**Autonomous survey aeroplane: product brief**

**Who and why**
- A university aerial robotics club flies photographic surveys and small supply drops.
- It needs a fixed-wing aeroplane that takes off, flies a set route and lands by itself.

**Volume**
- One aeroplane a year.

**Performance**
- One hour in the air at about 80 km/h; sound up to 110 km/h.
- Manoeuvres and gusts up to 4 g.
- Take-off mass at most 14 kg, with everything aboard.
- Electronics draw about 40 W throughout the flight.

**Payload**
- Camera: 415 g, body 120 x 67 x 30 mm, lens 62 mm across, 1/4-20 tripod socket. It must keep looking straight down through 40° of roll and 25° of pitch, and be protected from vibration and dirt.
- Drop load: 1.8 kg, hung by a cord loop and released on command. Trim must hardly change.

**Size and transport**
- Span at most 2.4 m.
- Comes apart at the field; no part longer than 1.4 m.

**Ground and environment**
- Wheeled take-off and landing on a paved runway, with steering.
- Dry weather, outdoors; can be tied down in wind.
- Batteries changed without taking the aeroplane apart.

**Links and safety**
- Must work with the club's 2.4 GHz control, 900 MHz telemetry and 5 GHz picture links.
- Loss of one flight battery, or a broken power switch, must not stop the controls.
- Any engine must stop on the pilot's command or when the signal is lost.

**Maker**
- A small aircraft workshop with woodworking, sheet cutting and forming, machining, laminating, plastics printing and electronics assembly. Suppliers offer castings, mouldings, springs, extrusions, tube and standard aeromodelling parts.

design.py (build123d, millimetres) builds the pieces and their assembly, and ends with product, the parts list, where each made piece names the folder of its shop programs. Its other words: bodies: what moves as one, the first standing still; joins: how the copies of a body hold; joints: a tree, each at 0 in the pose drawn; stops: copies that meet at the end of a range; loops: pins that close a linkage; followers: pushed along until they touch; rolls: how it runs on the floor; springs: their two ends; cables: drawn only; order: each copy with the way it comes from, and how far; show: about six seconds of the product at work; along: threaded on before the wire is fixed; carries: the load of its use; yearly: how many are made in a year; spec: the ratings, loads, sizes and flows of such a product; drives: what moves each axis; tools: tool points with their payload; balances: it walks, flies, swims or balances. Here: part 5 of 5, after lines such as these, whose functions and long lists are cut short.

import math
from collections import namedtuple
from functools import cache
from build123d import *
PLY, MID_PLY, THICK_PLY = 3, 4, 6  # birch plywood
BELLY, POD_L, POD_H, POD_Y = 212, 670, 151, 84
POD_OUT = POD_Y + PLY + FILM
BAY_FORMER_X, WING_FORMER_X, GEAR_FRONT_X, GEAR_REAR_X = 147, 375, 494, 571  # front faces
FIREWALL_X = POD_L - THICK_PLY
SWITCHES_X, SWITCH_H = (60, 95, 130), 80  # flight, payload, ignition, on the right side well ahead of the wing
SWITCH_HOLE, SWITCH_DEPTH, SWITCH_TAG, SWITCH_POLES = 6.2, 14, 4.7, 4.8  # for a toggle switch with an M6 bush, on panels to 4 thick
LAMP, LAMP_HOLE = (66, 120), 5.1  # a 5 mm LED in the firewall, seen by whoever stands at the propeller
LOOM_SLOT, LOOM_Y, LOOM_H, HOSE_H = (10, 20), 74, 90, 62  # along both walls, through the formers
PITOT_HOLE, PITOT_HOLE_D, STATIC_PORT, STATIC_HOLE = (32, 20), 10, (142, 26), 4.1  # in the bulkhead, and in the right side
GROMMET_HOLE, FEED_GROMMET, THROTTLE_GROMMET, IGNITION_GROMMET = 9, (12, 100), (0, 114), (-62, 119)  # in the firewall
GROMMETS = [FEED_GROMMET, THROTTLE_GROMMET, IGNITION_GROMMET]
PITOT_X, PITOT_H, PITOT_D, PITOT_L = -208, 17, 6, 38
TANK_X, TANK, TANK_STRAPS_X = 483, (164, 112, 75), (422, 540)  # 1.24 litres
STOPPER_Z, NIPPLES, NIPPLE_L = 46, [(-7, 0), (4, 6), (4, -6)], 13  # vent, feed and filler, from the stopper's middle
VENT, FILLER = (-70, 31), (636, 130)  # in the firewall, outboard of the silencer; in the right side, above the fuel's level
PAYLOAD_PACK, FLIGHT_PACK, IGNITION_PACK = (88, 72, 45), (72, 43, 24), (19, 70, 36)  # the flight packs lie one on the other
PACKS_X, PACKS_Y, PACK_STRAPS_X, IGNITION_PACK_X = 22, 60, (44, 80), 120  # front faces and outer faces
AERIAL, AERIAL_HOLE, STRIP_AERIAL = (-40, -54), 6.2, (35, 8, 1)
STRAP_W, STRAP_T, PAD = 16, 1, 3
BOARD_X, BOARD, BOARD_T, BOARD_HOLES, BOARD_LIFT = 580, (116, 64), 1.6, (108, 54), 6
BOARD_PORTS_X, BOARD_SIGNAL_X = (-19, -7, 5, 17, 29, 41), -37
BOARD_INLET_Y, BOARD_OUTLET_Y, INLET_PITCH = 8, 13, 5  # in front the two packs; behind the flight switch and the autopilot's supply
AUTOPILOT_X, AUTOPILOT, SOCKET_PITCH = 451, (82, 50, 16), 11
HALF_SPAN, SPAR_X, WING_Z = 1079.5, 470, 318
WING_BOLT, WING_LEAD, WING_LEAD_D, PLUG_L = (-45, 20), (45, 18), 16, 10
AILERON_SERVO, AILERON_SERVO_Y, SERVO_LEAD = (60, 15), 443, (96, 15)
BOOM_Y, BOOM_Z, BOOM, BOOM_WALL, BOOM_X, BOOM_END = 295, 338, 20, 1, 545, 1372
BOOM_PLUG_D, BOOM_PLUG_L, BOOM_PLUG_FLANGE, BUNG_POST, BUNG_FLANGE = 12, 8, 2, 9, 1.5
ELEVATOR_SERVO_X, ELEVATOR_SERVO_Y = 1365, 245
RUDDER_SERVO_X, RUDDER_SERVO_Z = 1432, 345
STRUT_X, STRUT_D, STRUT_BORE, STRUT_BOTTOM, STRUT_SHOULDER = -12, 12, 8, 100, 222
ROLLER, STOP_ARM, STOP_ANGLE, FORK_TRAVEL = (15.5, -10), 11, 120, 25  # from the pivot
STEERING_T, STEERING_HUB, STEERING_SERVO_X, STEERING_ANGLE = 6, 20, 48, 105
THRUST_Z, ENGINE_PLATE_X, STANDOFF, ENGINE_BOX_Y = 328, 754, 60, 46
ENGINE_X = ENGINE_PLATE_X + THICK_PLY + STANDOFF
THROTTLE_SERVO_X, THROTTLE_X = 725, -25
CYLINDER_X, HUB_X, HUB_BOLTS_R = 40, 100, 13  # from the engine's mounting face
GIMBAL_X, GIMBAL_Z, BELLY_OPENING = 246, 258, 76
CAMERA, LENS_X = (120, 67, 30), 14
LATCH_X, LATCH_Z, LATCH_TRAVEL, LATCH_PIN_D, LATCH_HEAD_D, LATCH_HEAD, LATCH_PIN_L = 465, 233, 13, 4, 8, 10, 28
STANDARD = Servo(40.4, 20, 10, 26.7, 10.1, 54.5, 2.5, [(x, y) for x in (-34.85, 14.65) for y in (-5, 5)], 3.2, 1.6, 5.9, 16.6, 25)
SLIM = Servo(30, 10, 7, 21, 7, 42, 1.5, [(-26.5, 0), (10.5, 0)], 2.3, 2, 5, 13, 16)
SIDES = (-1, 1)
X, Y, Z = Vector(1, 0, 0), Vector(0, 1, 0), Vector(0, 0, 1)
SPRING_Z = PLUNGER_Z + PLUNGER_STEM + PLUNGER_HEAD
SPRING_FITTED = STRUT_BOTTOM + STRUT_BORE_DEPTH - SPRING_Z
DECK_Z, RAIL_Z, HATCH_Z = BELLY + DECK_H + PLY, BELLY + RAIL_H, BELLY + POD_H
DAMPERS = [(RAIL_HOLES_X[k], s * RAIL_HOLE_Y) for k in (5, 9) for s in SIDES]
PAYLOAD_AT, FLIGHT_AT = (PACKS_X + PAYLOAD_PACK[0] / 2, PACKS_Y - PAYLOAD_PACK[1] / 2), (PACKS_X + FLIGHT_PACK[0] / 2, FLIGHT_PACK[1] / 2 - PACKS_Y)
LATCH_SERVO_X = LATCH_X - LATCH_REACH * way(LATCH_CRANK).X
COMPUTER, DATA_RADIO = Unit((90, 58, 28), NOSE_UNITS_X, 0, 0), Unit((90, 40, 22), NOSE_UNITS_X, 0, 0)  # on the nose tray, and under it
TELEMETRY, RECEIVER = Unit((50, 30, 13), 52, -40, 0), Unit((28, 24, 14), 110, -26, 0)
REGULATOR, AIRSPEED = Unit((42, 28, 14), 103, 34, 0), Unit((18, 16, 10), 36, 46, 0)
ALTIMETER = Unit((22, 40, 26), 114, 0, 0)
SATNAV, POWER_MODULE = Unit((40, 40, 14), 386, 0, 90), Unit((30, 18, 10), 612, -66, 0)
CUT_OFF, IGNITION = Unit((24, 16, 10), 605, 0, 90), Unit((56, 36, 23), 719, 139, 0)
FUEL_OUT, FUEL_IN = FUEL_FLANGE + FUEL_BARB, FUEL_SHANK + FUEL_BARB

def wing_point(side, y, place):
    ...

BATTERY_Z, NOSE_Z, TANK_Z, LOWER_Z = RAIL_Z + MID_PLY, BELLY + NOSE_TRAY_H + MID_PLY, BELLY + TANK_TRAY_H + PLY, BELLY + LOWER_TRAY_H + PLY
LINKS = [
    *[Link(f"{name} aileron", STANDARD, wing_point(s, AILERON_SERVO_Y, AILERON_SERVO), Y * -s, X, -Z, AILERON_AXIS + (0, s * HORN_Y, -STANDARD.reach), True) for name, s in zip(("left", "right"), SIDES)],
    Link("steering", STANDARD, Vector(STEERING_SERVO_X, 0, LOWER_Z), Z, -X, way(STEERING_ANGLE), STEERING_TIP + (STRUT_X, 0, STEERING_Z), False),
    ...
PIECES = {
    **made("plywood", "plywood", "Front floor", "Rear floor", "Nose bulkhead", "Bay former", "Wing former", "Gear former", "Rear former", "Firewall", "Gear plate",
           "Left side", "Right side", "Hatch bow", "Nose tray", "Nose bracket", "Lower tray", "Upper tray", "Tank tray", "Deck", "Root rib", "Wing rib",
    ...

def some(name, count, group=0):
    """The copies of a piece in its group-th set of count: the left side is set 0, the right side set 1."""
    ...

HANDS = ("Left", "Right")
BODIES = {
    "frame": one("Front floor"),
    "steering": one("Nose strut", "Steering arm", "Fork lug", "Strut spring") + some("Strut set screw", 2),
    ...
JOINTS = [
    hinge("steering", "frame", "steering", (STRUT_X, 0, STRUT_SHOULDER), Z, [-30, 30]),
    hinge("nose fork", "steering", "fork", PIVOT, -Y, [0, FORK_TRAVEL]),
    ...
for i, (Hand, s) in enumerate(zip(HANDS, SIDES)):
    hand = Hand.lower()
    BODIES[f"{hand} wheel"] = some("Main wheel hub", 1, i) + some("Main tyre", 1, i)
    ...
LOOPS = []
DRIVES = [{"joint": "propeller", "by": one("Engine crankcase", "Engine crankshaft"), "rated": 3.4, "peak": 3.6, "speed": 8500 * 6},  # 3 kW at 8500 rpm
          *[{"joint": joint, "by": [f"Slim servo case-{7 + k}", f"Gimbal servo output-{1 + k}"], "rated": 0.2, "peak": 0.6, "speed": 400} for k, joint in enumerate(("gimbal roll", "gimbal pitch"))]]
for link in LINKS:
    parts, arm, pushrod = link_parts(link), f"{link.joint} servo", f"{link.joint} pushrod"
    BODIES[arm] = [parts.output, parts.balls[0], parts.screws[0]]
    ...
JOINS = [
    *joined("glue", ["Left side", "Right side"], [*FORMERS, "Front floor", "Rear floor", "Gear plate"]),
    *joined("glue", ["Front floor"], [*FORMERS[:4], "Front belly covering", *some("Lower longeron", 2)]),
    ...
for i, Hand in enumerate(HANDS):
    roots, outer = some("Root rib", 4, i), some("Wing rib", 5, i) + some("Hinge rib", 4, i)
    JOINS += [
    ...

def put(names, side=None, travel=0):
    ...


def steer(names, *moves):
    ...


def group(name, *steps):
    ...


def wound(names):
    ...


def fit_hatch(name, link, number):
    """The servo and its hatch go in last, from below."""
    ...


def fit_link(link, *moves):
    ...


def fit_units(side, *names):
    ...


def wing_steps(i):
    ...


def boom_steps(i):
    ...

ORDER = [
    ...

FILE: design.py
    put(["@tank"], Z, 180), put(some("Tray screw", 4, 1), Z, 150),
    group("cradle", put(["Camera cradle"]), put(["Gimbal insert-2"], Y, 15), put(["Servo disc-2"], -Y, 15), put(some("Disc screw", 4, 1), -Y, 15)),
    group("roll frame", put(["Roll frame"]), put(["Gimbal insert-1"], -X, 15), put(["Servo disc-1"], X, 15), put(some("Disc screw", 4, 0), X, 15), put(["Gimbal bush-2"], -Y, 15),
          put(["@cradle"], Z, 60), put(["Gimbal pin-2"], Y, 25), put(["Slim servo case-8", "Gimbal servo output-2"], -Y, 30), put(some("Gimbal servo screw", 2, 1), -Y, 35),
          put(["Spline screw-2"], Y, 20)),
    group("gimbal", put(["Gimbal plate"]), put(["Front hanger", "Rear hanger"], -Z, 20), put(["Gimbal bush-1"], X, 15), put(["@roll frame"], -Z, 60), put(["Gimbal pin-1"], -X, 40),
          put(["Slim servo case-7", "Gimbal servo output-1"], X, 45), put(some("Gimbal servo screw", 2, 0), X, 35), put(["Spline screw-1"], -X, 20),
          put(["Camera"], -Z, 50), put(["Tripod screw"], Y, 30)),
    *[put([f"Damper {part}-{k + 1}" for part in ("foot", "rubber", "head")], Z, 60) for k in range(len(DAMPERS))],
    steer(["@gimbal"], Z * 40, Y * 9.8, Z * 130), put(some("Payload screw", 4, 1), Z, 50),
    put(["Upper tray"], Z, 70), put(some("Payload screw", 4, 0), Z, 60),
    group("deck", put(["Deck"]), put(["Tee nut-5"], -Z, 15), *fit_units(Z, "Satellite receiver", "Autopilot supply"), *fit_units(-Z, "Ignition cut-off"), put(["Autopilot pad"], Z, 20), put(["Autopilot"], Z, 30),
          put(some("Board spacer", 4), Z, 20), put(["Power board"], Z, 30), put(some("Board screw", 4), Z, 30), put(some("Board nut", 4), -Z, 15)),
    put(["@deck"], Z, 50), put(some("Tray screw", 4, 2), Z, 40),
    *wing_steps(0), *wing_steps(1),
    put(["Main joiner", "Rear joiner"], Y, 600), put(["@Left wing"], -Y, 420), put(["@Right wing"], Y, 420),
    *[steer([f"Wing screw-{i + 1}"], Y * -s * 20, Z * 70) for i, s in enumerate(SIDES)],
    group("tailplane", put(["Tail rear spar"]), put(some("Tail rib", 4) + some("Tail hinge rib", 5), -X, 30), put(some("Tail ledge", 4), -Z, 20),
          put(["Tail spar"], Y, 580), put(["Tail spar plug-1"], -Y, 25), put(["Tail spar plug-2"], Y, 25), put(["Tail leading edge"], -X, 20),
          put(["Tail top covering"], Z, 20), put(["Tail bottom covering"], -Z, 30),
          *[step for i, Hand in enumerate(HANDS) for step in fit_hatch(f"{Hand} tail hatch", LINKS[3 + i], 2 + i)]),
    *boom_steps(0), *boom_steps(1),
    group("tail", put(["@tailplane"]), put(["@Left boom"], -Y, 40), put(["@Right boom"], Y, 40), put(["Tail screw-1"], -Y, 45), put(["Tail screw-2"], Y, 45),
          put(["Left elevator", "Right elevator"], X, 160), put(["Elevator hinge rod"], -Y, 640), *[step for link in LINKS[3:5] for step in fit_link(link, link.out * 10, -Z * 30)]),
    put(["@tail"], X, 480), put(some("Boom bolt", 4), Z, 45),
    put(["Spinner plate"], X, 50), put(["Propeller"], X, 50), put(["Propeller washer"], X, 30), put(some("Propeller bolt", 4), X, 50), put(["Spinner cone"], X, 50), put(["Spinner screw"], X, 80),
    put(["Payload battery", "Ignition battery", "Flight battery-1"], Z, 60), put(["Flight battery-2"], Z, 40), wound([*some("Payload strap", 2), *some("Battery strap", 2), "Ignition strap"]),
    group("nose", put(["Nose cone"]), put(["Pitot tube"], -X, 70)), put(["@nose"], -X, 200),
    put(some("Nose screw", 2, 0), -Z, 20), put(some("Nose screw", 2, 1), Z, 20),
    group("hatch", put(some("Hatch bow", 3)), put(some("Hatch stringer", 2), -Z, 20), put(some("Hatch peg", 2), -X, 20), put(["Hatch skin"], Z, 40), put(["Hatch cap"], X, 20)),
    steer(["@hatch"], X * 7, Z * 50), put(["Hatch screw"], Z, 45),
]


# ---------------------------------------------------------------- cables and hoses
# The plugs on the leads' ends, the lacing of the loom and the wire ties that hold each hose on its barb are left off

BLACK, PLUS, SIGNAL, FUEL, AIR = "black rubber", "red plastic", "orange plastic", "#e8a33c plastic", "#dfe6ea plastic"
LEAD, THICK_WIRE, WIRE, THIN_WIRE, HOSE, AIR_HOSE = 3, 3.4, 2, 1.6, 5, 2.5  # a lead has two to seven cores, a wire one; the thick wire is 2.5 mm2
RISER_X, FEED_X, DROP_X, LANE_Z, HIGH_LANE_Z = 140, 135.5, 360.5, 367.5, 379.5  # up before the bay former, down behind the gimbal, aft under the hatch, and over the lower lanes
PORT_Y, PORTS_X, OUTLET_X = BOARD[1] / 2 - 6, [BOARD_X + x for x in BOARD_PORTS_X], BOARD_X + BOARD[0] / 2 - 6
TERMINAL_Y, SWITCH_Z = POD_Y - SWITCH_DEPTH, BELLY + SWITCH_H - SWITCH_POLES / 2
LOWER_SOCKET_Z, COMPUTER_Z, RADIO_Z, MODULE_Z, CUT_OFF_Z = LOWER_Z + 8, NOSE_Z + 10.5, NOSE_Z - MID_PLY - 10.5, DECK_Z + 7, DECK_Z - PLY - 6.5
LEAD_X, LEAD_Z = SPAR_X + WING_LEAD[0], WING_Z + WING_LEAD[1]
LOOM_Z, HOSE_Z, HOSE_TURN_X = BELLY + LOOM_H, BELLY + HOSE_H, 366
VENT_NIPPLE, FEED_NIPPLE, FILLER_NIPPLE = (Vector(TANK_X - TANK[0] / 2 - NIPPLE_L, y, TANK_Z + PAD + STOPPER_Z + z) for y, z in NIPPLES)


def cable(d, finish, *corners, ends_on="frame", moving=0):
    """A run through these corners, each bent to a little over three diameters; the last moving ones lie on the body ends_on."""
    points = [Vector(corner) for corner in corners]
    ways = [(b - a).normalized() for a, b in zip(points, points[1:])]
    through = []
    for k, point in enumerate(points):
        body, before, after = ends_on if k >= len(points) - moving else "frame", ways[max(k - 1, 0)], ways[min(k, len(ways) - 1)]
        reach = 3.05 * d * math.tan(math.radians(before.get_angle(after) / 2))
        stations = [(point - before * reach, before), (point + after * reach, after)] if reach > 0.5 else [(point, (before + after).normalized())]
        through += [[body, [round(v, 2) for v in place], [round(v, 3) for v in heading]] for place, heading in stations]
    return {"d": d, "finish": finish, "through": through}


def socket_x(unit, end):
    return unit.x + end * (unit.size[0] / 2 - 1)


def riser(y, z):
    return [(RISER_X, y, z), (RISER_X, y, LANE_Z)]


def to_nose(y, z, socket_y):
    """From the regulator, forward through the bulkhead's window, and down to a unit on the nose tray."""
    return [(socket_x(REGULATOR, 1), y, LOWER_SOCKET_Z), (FEED_X, y, LOWER_SOCKET_Z), (FEED_X, y, 308), (0, y, 308), (-55, socket_y, 308), (-55, socket_y, z), (socket_x(COMPUTER, 1), socket_y, z)]


def from_computer(y):
    return [(socket_x(COMPUTER, 1), y, COMPUTER_Z), (-50, y, COMPUTER_Z), (-50, y, 290), (-20, y, 290)]


def to_autopilot(y, socket):
    x = AUTOPILOT_X + SOCKET_PITCH * (socket - 3)
    return [(x, y, LANE_Z), (x, math.copysign(AUTOPILOT[1] / 2 - 1, y), LANE_Z)]


def high_lane(port, y, forward_y):
    """From a port, over the wing's leads, and forward well outboard of the compass."""
    return [*from_port(port, y), (PORTS_X[port] - 19, y, HIGH_LANE_Z), (400, y, HIGH_LANE_Z), (378, forward_y, HIGH_LANE_Z)]


def pack_wire(k):
    """The flight packs' four wires keep to the left wall, 90 from the compass, plus against minus; their twist is left off."""
    pack, pole = divmod(k, 2)
    across_loom, inlet_y = (THICK_WIRE + 0.1) * (k - 1.5), SIDES[pack] * BOARD_INLET_Y + SIDES[pole] * INLET_PITCH / 2
    x, y, z, pack_z = 542 + across_loom, FLIGHT_AT[1] + 4 + across_loom, LOOM_Z - across_loom, BATTERY_Z + FLIGHT_PACK[2] * (pack + 0.5)
    return [(PACKS_X + FLIGHT_PACK[0], y, pack_z), (106, y, pack_z), (106, y, z), (106, -LOOM_Y, z), (x, -LOOM_Y, z), (x, -LOOM_Y, LEAD_Z + 2), (x, inlet_y, LEAD_Z + 2),
            (506, inlet_y, LEAD_Z + 2), (506, inlet_y, LANE_Z), (BOARD_X - BOARD[0] / 2 + 10, inlet_y, LANE_Z)]


def from_port(port, y):
    return [(PORTS_X[port], math.copysign(PORT_Y, y), LANE_Z), (PORTS_X[port], y, LANE_Z)]


def to_cut_off(x, y, z, lift):
    return [(x, y, z), (x, 40, CUT_OFF_Z + lift), (x, CUT_OFF.size[0] / 2 - 1, CUT_OFF_Z + lift)]


def down_boom(side, outward):
    """From the boom's plug, past the bung's posts, and up to clear the tail screw's spacer."""
    return [(x, side * (BOOM_Y + outward * y), BOOM_Z + z) for x, y, z in ((BOOM_X + BOOM_PLUG_L, 2.2, 0), (562, 2.2, 0), (578, 6.7, 0), (1230, 6.7, 0), (1290, 6.7, 5.5))]


def from_ignition_pack(y, z, wall_y):
    """Down through the tray, and across under it to the right wall."""
    x, pack_z = IGNITION_PACK_X - IGNITION_PACK[0] / 2, BATTERY_Z + IGNITION_PACK[2] / 2
    return [(x, y, pack_z), (x - 6.5, y, pack_z), (x - 6.5, y, z), (x - 6.5, wall_y, z)]


def from_payload_pack(y, z):
    x, pack_z = PACKS_X + PAYLOAD_PACK[0], BATTERY_Z + PAYLOAD_PACK[2] / 2
    return [(x, y, pack_z), (x + 9, y, pack_z), (x + 9, y, z)]


def beside_tank(side, z):
    return [(410, side * LOOM_Y, z), (592, side * LOOM_Y, z)]


FLIGHT_X, PAYLOAD_X, IGNITION_X = SWITCHES_X
FEED_Z, THROTTLE_LEAD_Z, IGNITION_LEAD_Z = (BELLY + h for _, h in GROMMETS)
FEED_Y, IGNITION_LEAD_Y, VENT_Y, VENT_Z, FILLER_Z = FEED_GROMMET[0], IGNITION_GROMMET[0], VENT[0], BELLY + VENT[1], BELLY + FILLER[1]
POLES = ((2, PLUS), (-2, BLACK))
CABLES = [
    # Flight packs and flight switch to the power board, and on to the autopilot
    *[cable(THICK_WIRE, (PLUS, BLACK)[k % 2], *pack_wire(k)) for k in range(4)],
    cable(LEAD, PLUS, (FLIGHT_X, TERMINAL_Y, SWITCH_Z), (FLIGHT_X, 60, SWITCH_Z), (FLIGHT_X, 60, 311), (85, LOOM_Y + 2, LOOM_Z + 6), (590, LOOM_Y + 2, LOOM_Z + 6), (590, 65, 330),
          (590, 65, LANE_Z), (650, 65, LANE_Z), (650, BOARD_OUTLET_Y, LANE_Z), (OUTLET_X, BOARD_OUTLET_Y, LANE_Z)),
    cable(LEAD, PLUS, (OUTLET_X, -BOARD_OUTLET_Y, LANE_Z), (650, -BOARD_OUTLET_Y, LANE_Z), (650, POWER_MODULE.y, MODULE_Z), (socket_x(POWER_MODULE, 1), POWER_MODULE.y, MODULE_Z)),
    cable(LEAD, BLACK, (socket_x(POWER_MODULE, -1), POWER_MODULE.y, MODULE_Z), (580, POWER_MODULE.y, MODULE_Z), (540, POWER_MODULE.y, LANE_Z), *to_autopilot(POWER_MODULE.y, 5)),
    # Payload pack, its switch and the regulator, which also backs up the autopilot's supply
    cable(WIRE, PLUS, *from_payload_pack(52, 305), (PAYLOAD_X - SWITCH_TAG, 52, 305), (PAYLOAD_X - SWITCH_TAG, 52, SWITCH_Z), (PAYLOAD_X - SWITCH_TAG, TERMINAL_Y, SWITCH_Z)),
    cable(WIRE, PLUS, (PAYLOAD_X, TERMINAL_Y, SWITCH_Z), (PAYLOAD_X, 58, SWITCH_Z), (PAYLOAD_X, 58, LOWER_SOCKET_Z), (70, 58, LOWER_SOCKET_Z), (70, 43, LOWER_SOCKET_Z), (socket_x(REGULATOR, -1), 43, LOWER_SOCKET_Z)),
    cable(WIRE, BLACK, *from_payload_pack(46, 298), (72, 37, 298), (72, 37, LOWER_SOCKET_Z), (socket_x(REGULATOR, -1), 37, LOWER_SOCKET_Z)),
    cable(LEAD, BLACK, *to_nose(24.5, RADIO_Z, 12)),
    cable(LEAD, BLACK, *to_nose(28, COMPUTER_Z, 20)),
    cable(LEAD, BLACK, (socket_x(REGULATOR, 1), 43, LOWER_SOCKET_Z), *riser(43, LOWER_SOCKET_Z), *to_autopilot(43, 3)),
    # Computer, data radio and camera; the camera's two leads hang in a loop over the gimbal
    cable(4, "blue plastic", (socket_x(COMPUTER, 1), -14, COMPUTER_Z), (-61, -14, COMPUTER_Z), (-61, -14, RADIO_Z), (socket_x(DATA_RADIO, 1), -14, RADIO_Z)),
    *[cable(LEAD, BLACK, *start, (240, y, LANE_Z), (275, y, LANE_Z), (275, y, 312), (208, y, 312), (208, y, GIMBAL_Z + CAMERA[2] / 2), ends_on="camera", moving=1)
      for y, start in ((-8, [*from_computer(-8), *riser(-8, 290)]), (8, [(socket_x(REGULATOR, 1), 33, LOWER_SOCKET_Z), *riser(33, LOWER_SOCKET_Z), (190, 33, LANE_Z)]))],
    # Aerials, and radios and sensors to the autopilot
    cable(WIRE, "#c9a27a plastic", (AERIAL[0] + 5, AERIAL[1], NOSE_Z + 6), (-20, AERIAL[1], NOSE_Z + 6), (-20, AERIAL[1], 282), (18, -48, 282), (18, -48, LOWER_SOCKET_Z), (socket_x(TELEMETRY, -1), -48, LOWER_SOCKET_Z)),
    cable(1.2, "grey plastic", (socket_x(RECEIVER, -1), -33, LOWER_SOCKET_Z), (90, -33, LOWER_SOCKET_Z), (90, -33, 275), (90, -77, 275), (BAY_FORMER_X - STRIP_AERIAL[2], -77, 275)),
    cable(1.2, "grey plastic", (socket_x(RECEIVER, -1), -29, LOWER_SOCKET_Z), (84, -29, LOWER_SOCKET_Z), (84, -29, 275), (84, -70, 275), (84, -70, 230), (105, -70, 230), (105, -70, BELLY + PLY + STRIP_AERIAL[2])),
    cable(LEAD, SIGNAL, (socket_x(RECEIVER, 1), -33.5, LOWER_SOCKET_Z), *riser(-33.5, LOWER_SOCKET_Z), *to_autopilot(-33.5, 0)),
    cable(LEAD, SIGNAL, *from_computer(-22), (40, -39, 290), *riser(-39, 290), *to_autopilot(-39, 1)),
    cable(LEAD, SIGNAL, (socket_x(TELEMETRY, 1), -44, LOWER_SOCKET_Z), *riser(-44, LOWER_SOCKET_Z), *to_autopilot(-44, 2)),
    cable(LEAD, SIGNAL, (socket_x(ALTIMETER, -1), -10, 247), (88, -10, 247), (88, -49, 247), (108, -49, 247), (108, -49, 280), *riser(-49, 280), *to_autopilot(-49, 3)),
    cable(LEAD, SIGNAL, (socket_x(AIRSPEED, -1), 46, 266), (16, 46, 266), (16, 46, 322), (110, 38, 322), *riser(38, 322), *to_autopilot(38, 1)),
    cable(LEAD, SIGNAL, (SATNAV.x, SATNAV.size[0] / 2 - 1, LANE_Z), (SATNAV.x, 33.5, LANE_Z), *to_autopilot(33.5, 0)),
    *[cable(LEAD, SIGNAL, *to_autopilot(s * 43, 6)[::-1], (BOARD_X + BOARD_SIGNAL_X, s * 43, LANE_Z), (BOARD_X + BOARD_SIGNAL_X, s * PORT_Y, LANE_Z)) for s in SIDES],
    # Power board to the servos in the pod
    cable(LEAD, SIGNAL, *high_lane(3, -44, -54), (DROP_X, -54, HIGH_LANE_Z), (DROP_X, -54, 300), (348, -30, 274), (348, -SLIM.width / 2, 274)),
    cable(LEAD, SIGNAL, *high_lane(4, -48, -58), (DROP_X, -58, HIGH_LANE_Z), (DROP_X, -58, 228), (338, -58, 228), (338, -58, GIMBAL_Z), (300, -58, GIMBAL_Z),
          (GIMBAL_X + SLIM.length - SLIM.axis, -62, GIMBAL_Z), ends_on="roll frame", moving=2),
    cable(LEAD, SIGNAL, *from_port(3, 59.8), (PORTS_X[3], 59.8, 260), (492, 59.8, 260), (LATCH_SERVO_X + SLIM.length - SLIM.axis, 62.5, 260)),
    cable(LEAD, SIGNAL, *high_lane(4, 47, 48), (358, 48, LANE_Z), *riser(48, 280)[::-1], (120, 48, 280), (62, 22, 280), (62, 22, 238),
          (90, 22, 238), (90, 0, 238), (STEERING_SERVO_X + STANDARD.length - STANDARD.axis, 0, 238)),
    cable(LEAD, SIGNAL, *from_port(5, 55), (PORTS_X[5], 55, THROTTLE_LEAD_Z), (PORTS_X[5], 0, THROTTLE_LEAD_Z), (THROTTLE_SERVO_X - SLIM.length + SLIM.axis, 0, THROTTLE_LEAD_Z)),
    # Ignition: pack, switch, cut-off, lamp, box, plug and Hall sensor
    cable(THIN_WIRE, PLUS, *from_ignition_pack(-24, 314, 60), (IGNITION_X - SWITCH_TAG, 60, 314), (IGNITION_X - SWITCH_TAG, 60, SWITCH_Z), (IGNITION_X - SWITCH_TAG, TERMINAL_Y, SWITCH_Z)),
    cable(THIN_WIRE, PLUS, (IGNITION_X, TERMINAL_Y, SWITCH_Z), (IGNITION_X, 63, SWITCH_Z), (IGNITION_X, 63, LOOM_Z), (141, LOOM_Y - 1, LOOM_Z), *to_cut_off(601.5, LOOM_Y - 1, LOOM_Z, 1)),
    cable(THIN_WIRE, BLACK, *from_ignition_pack(-21, 318, LOOM_Y - 1), (122, LOOM_Y - 1, 318), (140, LOOM_Y - 1, LOOM_Z + 2), (576, LOOM_Y - 1, LOOM_Z + 2), (584, LOOM_Y - 1, LOOM_Z + 2), (597, LOOM_Y + 2, LOOM_Z + 2),
          *to_cut_off(609, LOOM_Y + 2, LOOM_Z + 2, -1.5)),
    *[cable(1.2, finish, (x, CUT_OFF.size[0] / 2 - 1, CUT_OFF_Z + 1), (x, 19 - pole, CUT_OFF_Z + 1), (648 + pole, 19 - pole, CUT_OFF_Z + 1), (648 + pole, y, BELLY + LAMP[1]), (FIREWALL_X - 5, y, BELLY + LAMP[1]))
      for pole, finish in POLES for x, y in [(CUT_OFF.x + 0.6 * pole, LAMP[0] - 0.6 * pole)]],
    cable(LEAD, SIGNAL, *from_port(5, -45), (PORTS_X[5], -45, CUT_OFF_Z), (608, -27, CUT_OFF_Z), (608, 1 - CUT_OFF.size[0] / 2, CUT_OFF_Z)),
    cable(LEAD, PLUS, (602, 1 - CUT_OFF.size[0] / 2, CUT_OFF_Z), (602, -30, CUT_OFF_Z), (602, IGNITION_LEAD_Y, IGNITION_LEAD_Z), (676, IGNITION_LEAD_Y, IGNITION_LEAD_Z), (685, -60, 342), (socket_x(IGNITION, -1), -60, 342)),
    cable(5, "stainless steel", (socket_x(IGNITION, 1), -59, 343), (763, -59, 343), (763, -59, 225), (ENGINE_X + CYLINDER_X, -50, 225), (ENGINE_X + CYLINDER_X, -16, 225)),
    cable(LEAD, BLACK, (socket_x(IGNITION, 1), -59, 357), (800, -59, 357), (ENGINE_X + 78, -40, THRUST_Z), (ENGINE_X + 78, -20, THRUST_Z)),
    # Fuel hose of 3 bore: feed, filler, and the vent, which loops above the tank and ends below the belly
    cable(HOSE, FUEL, FEED_NIPPLE, FEED_NIPPLE + X * (HOSE_TURN_X - FEED_NIPPLE.X), (HOSE_TURN_X, 48, HOSE_Z + 8), *beside_tank(1, HOSE_Z + 4), (645, FEED_Y, FEED_Z), (685, FEED_Y, FEED_Z),
          (740, FEED_Y, THRUST_Z - 12), (ENGINE_X - 44, FEED_Y, THRUST_Z - 12)),
    cable(HOSE, FUEL, FILLER_NIPPLE, FILLER_NIPPLE + X * (HOSE_TURN_X - FILLER_NIPPLE.X), (HOSE_TURN_X, 48, HOSE_Z), *beside_tank(1, HOSE_Z - 2), (FILLER[0], 50, HOSE_Z - 2), (FILLER[0], 50, FILLER_Z),
          (FILLER[0], POD_OUT - FUEL_IN, FILLER_Z)),
    cable(HOSE, FUEL, VENT_NIPPLE, VENT_NIPPLE + X * (HOSE_TURN_X - VENT_NIPPLE.X), (HOSE_TURN_X, VENT_NIPPLE.Y, 338), (HOSE_TURN_X, -48, 338), (HOSE_TURN_X, -48, HOSE_Z), *beside_tank(-1, HOSE_Z),
          (625, VENT_Y, VENT_Z), (POD_L - FUEL_IN, VENT_Y, VENT_Z)),
    cable(HOSE, FUEL, (POD_L + FUEL_OUT, VENT_Y, VENT_Z), (700, VENT_Y, VENT_Z), (700, VENT_Y, BELLY - 2)),
    # The pitot hose, with a loop that lets the nose cone off over its tray, and the static hose
    cable(AIR_HOSE, AIR, *[(x, y, BELLY + PITOT_H) for x, y in ((PITOT_X + PITOT_L, 0), (-155, 0), (-135, -30), (-32, -30), (-32, -5), (-130, -5), (-130, PITOT_HOLE[0]))],
          (15, PITOT_HOLE[0], BELLY + PITOT_HOLE[1]), (40, AIRSPEED.y - 2, 232), (63, AIRSPEED.y - 2, 232), (63, AIRSPEED.y - 2, 266), (socket_x(AIRSPEED, 1), AIRSPEED.y - 2, 266)),
    cable(AIR_HOSE, AIR, *[(x, y, BELLY + STATIC_PORT[1]) for x, y in ((STATIC_PORT[0], POD_OUT - 10), (STATIC_PORT[0], AIRSPEED.y + 2), (63, AIRSPEED.y + 2))],
          (63, AIRSPEED.y + 2, 266), (socket_x(AIRSPEED, 1), AIRSPEED.y + 2, 266)),
]
for s in SIDES:
    plug_y, lift, case_y = s * (POD_OUT + PLUG_L), BOOM_Z + 5.5, AILERON_SERVO_Y + STANDARD.down - 4
    CABLES += [
        # Aileron, elevator and rudder: to the socket at the wing's root, on from its plug through the wing, and from the boom's plug to the tail
        *[cable(LEAD, SIGNAL, *from_port(k, y), (x, y, LANE_Z), (x, y, LEAD_Z), (x, s * (POD_Y - 7), LEAD_Z)) for k in range(3) for x, y in [(LEAD_X + 4 * (1 - k), s * (50 + 4 * k))]],
        cable(LEAD, SIGNAL, (LEAD_X - 4.4, plug_y, LEAD_Z), (LEAD_X - 4.4, s * 330, LEAD_Z), *[wing_point(s, y, SERVO_LEAD) for y in (425, case_y)],
              wing_point(s, case_y, (AILERON_SERVO[0] + STANDARD.axis, AILERON_SERVO[1]))),
        *[cable(LEAD, SIGNAL, (x, plug_y, LEAD_Z), (x, s * (BOOM_Y + y), LEAD_Z), (BOOM_X - BOOM_PLUG_L - BOOM_PLUG_FLANGE, s * (BOOM_Y + y), BOOM_Z)) for x, y in ((LEAD_X + 2, -2.2), (LEAD_X - 1.2, 2.2))],
        cable(LEAD, SIGNAL, *down_boom(s, -1), (1355, s * (BOOM_Y - 6.7), lift), (1385, s * (BOOM_Y - 2), BOOM_Z + 1.5), (1385, s * (ELEVATOR_SERVO_Y + SLIM.down), BOOM_Z + 1.5)),
        cable(LEAD, SIGNAL, *down_boom(s, 1), (1360, s * (BOOM_Y + 6.7), lift), (1402, s * (BOOM_Y + 5), 328.5), (RUDDER_SERVO_X - SLIM.axis, s * (BOOM_Y + 2), 328.5)),
    ]

product = {
    "name": "Fixed-wing survey UAV",
    "yearly": 1,
    "pieces": PIECES,
    "bodies": BODIES,
    "joins": JOINS,
    "joints": JOINTS,
    "loops": LOOPS,
    "followers": [{"joint": "plunger", "between": ["Plunger-1", "Fork sleeve-2"], "toward": -1}],
    "stops": [{"joint": "nose fork", "at": angle, "between": ["Fork sleeve-3", "Fork lug-1"]} for angle in (0, FORK_TRAVEL)],
    "springs": [{"copy": "Strut spring-1", "from": ["steering", [STRUT_X, 0, SPRING_Z + SPRING_FITTED]], "to": ["plunger", [STRUT_X, 0, SPRING_Z]]}],
    "rolls": {"along": [-1, 0, 0], "wheels": [["nose wheel", "Nose tyre-1"], ["left wheel", "Main tyre-1"], ["right wheel", "Main tyre-2"]]},
    "drives": DRIVES,
    "tools": [{"on": "Latch block-1", "at": [LATCH_X, 0, LATCH_Z], "payload_kg": 1.8}],  # the drop load, an estimate
    "balances": True,  # it flies; on the ground it stands on its wheels
    # Flight rail, 6.6 V, 30 A (11 servos at their stall of 2.5 A, and 1.5 A of avionics): either 2S LiFePO4 flight pack alone can carry it, through its own XT30 plug,
    #   30 A fuse and pair of MOSFETs on the power board, which are its ideal diode and its switch. The flight switch carries no load: it closes to turn the
    #   MOSFETs off, one pole a pack, so a broken lead or contact leaves the rail on. Every outlet of the board has its own 2.6 A resettable fuse.
    #   Each servo has its driver and potentiometer inside, and one three-core lead (0.34 mm2) from a port: on the left, aileron, elevator, rudder,
    #   gimbal roll, gimbal pitch and the ignition cut-off; on the right, aileron, elevator, rudder, drop latch, steering and throttle.
    #   Two seven-core leads bring the twelve pulses from the autopilot. The wing and tail leads part at the nine-pole plugs in the wing roots,
    #   and the tail leads again at the six-pole plugs in the booms.
    # Logic rail, 5 V 3 A: the autopilot's supply, fed from the flight rail, whose voltage it reports. The autopilot feeds and reads receiver, telemetry radio,
    #   satellite receiver, airspeed sensor and altimeter. All of these work with the payload switched off.
    # Payload rails: the 14.4 V pack, through the payload switch and the regulator. 12 V 4 A feeds the computer and the data radio, 7.2 V 1 A the camera; 5 V stands by
    #   at the autopilot's second inlet, with the pack's voltage. The computer has USB to the camera, Ethernet to the radio and a serial lead to the autopilot.
    # Ignition rail, 6.6 V 0.6 A: its own pack, the ignition switch, then the optical cut-off, which is the stop: it opens on the pilot's command or with
    #   no signal. It feeds the red lamp, through a resistor of its own, and the ignition box, which reads the Hall sensor and fires the plug.
    "cables": CABLES,
    "order": ORDER,
    "show": [
        {"move": {"propeller": 540, "left aileron": 20, "right aileron": -20, "left rudder": 25, "right rudder": 25, "steering": -30, "throttle": -37}, "seconds": 1.2},
        {"move": {"propeller": 1260, "left aileron": -20, "right aileron": 20, "left rudder": -25, "right rudder": -25, "steering": 30, "left elevator": 25, "right elevator": 25}, "seconds": 1.2},
        {"move": {"propeller": 2160, "left aileron": 0, "right aileron": 0, "left rudder": 0, "right rudder": 0, "steering": 0, "throttle": 37, "gimbal roll": -45, "gimbal pitch": 30}, "seconds": 1},
        {"move": {"propeller": 3960, "roll": 500, "left elevator": -25, "right elevator": -25, "gimbal roll": 45, "gimbal pitch": -30}, "seconds": 1.6},
        {"move": {"propeller": 5040, "roll": 800, "left elevator": 0, "right elevator": 0, "gimbal roll": 0, "gimbal pitch": 0, "drop latch": LATCH_TRAVEL}, "seconds": 1},
    ],
    "carries": [{"on": ["Latch pin-1"], "newtons": 70}],  # the drop load in a turn of 4 g
    "spec": {
        "grams": 8600, "size": [None, 2 * HALF_SPAN, None],
        "volts": 14.4, "watts": 40, "run_hours": 1,
        # Estimated running temperatures, in the propeller's draught
        "hot": {"Silencer-1": 250, "Engine crankcase-1": 130, "Engine crankshaft-1": 80, "Plug cap-1": 100, "Carburettor-1": 50, "Throttle lever-1": 50},
        "flows": [{"of": "petrol", "bar": 0.1, "in": list(FILLER_NIPPLE + X * 2), "out": list(FEED_NIPPLE + X * 2), "bore": 2.5}],
        "loads": [{"on": "Engine crankcase-1", "newtons": 85, "way": [-1, 0, 0]}],  # static thrust
    },
}
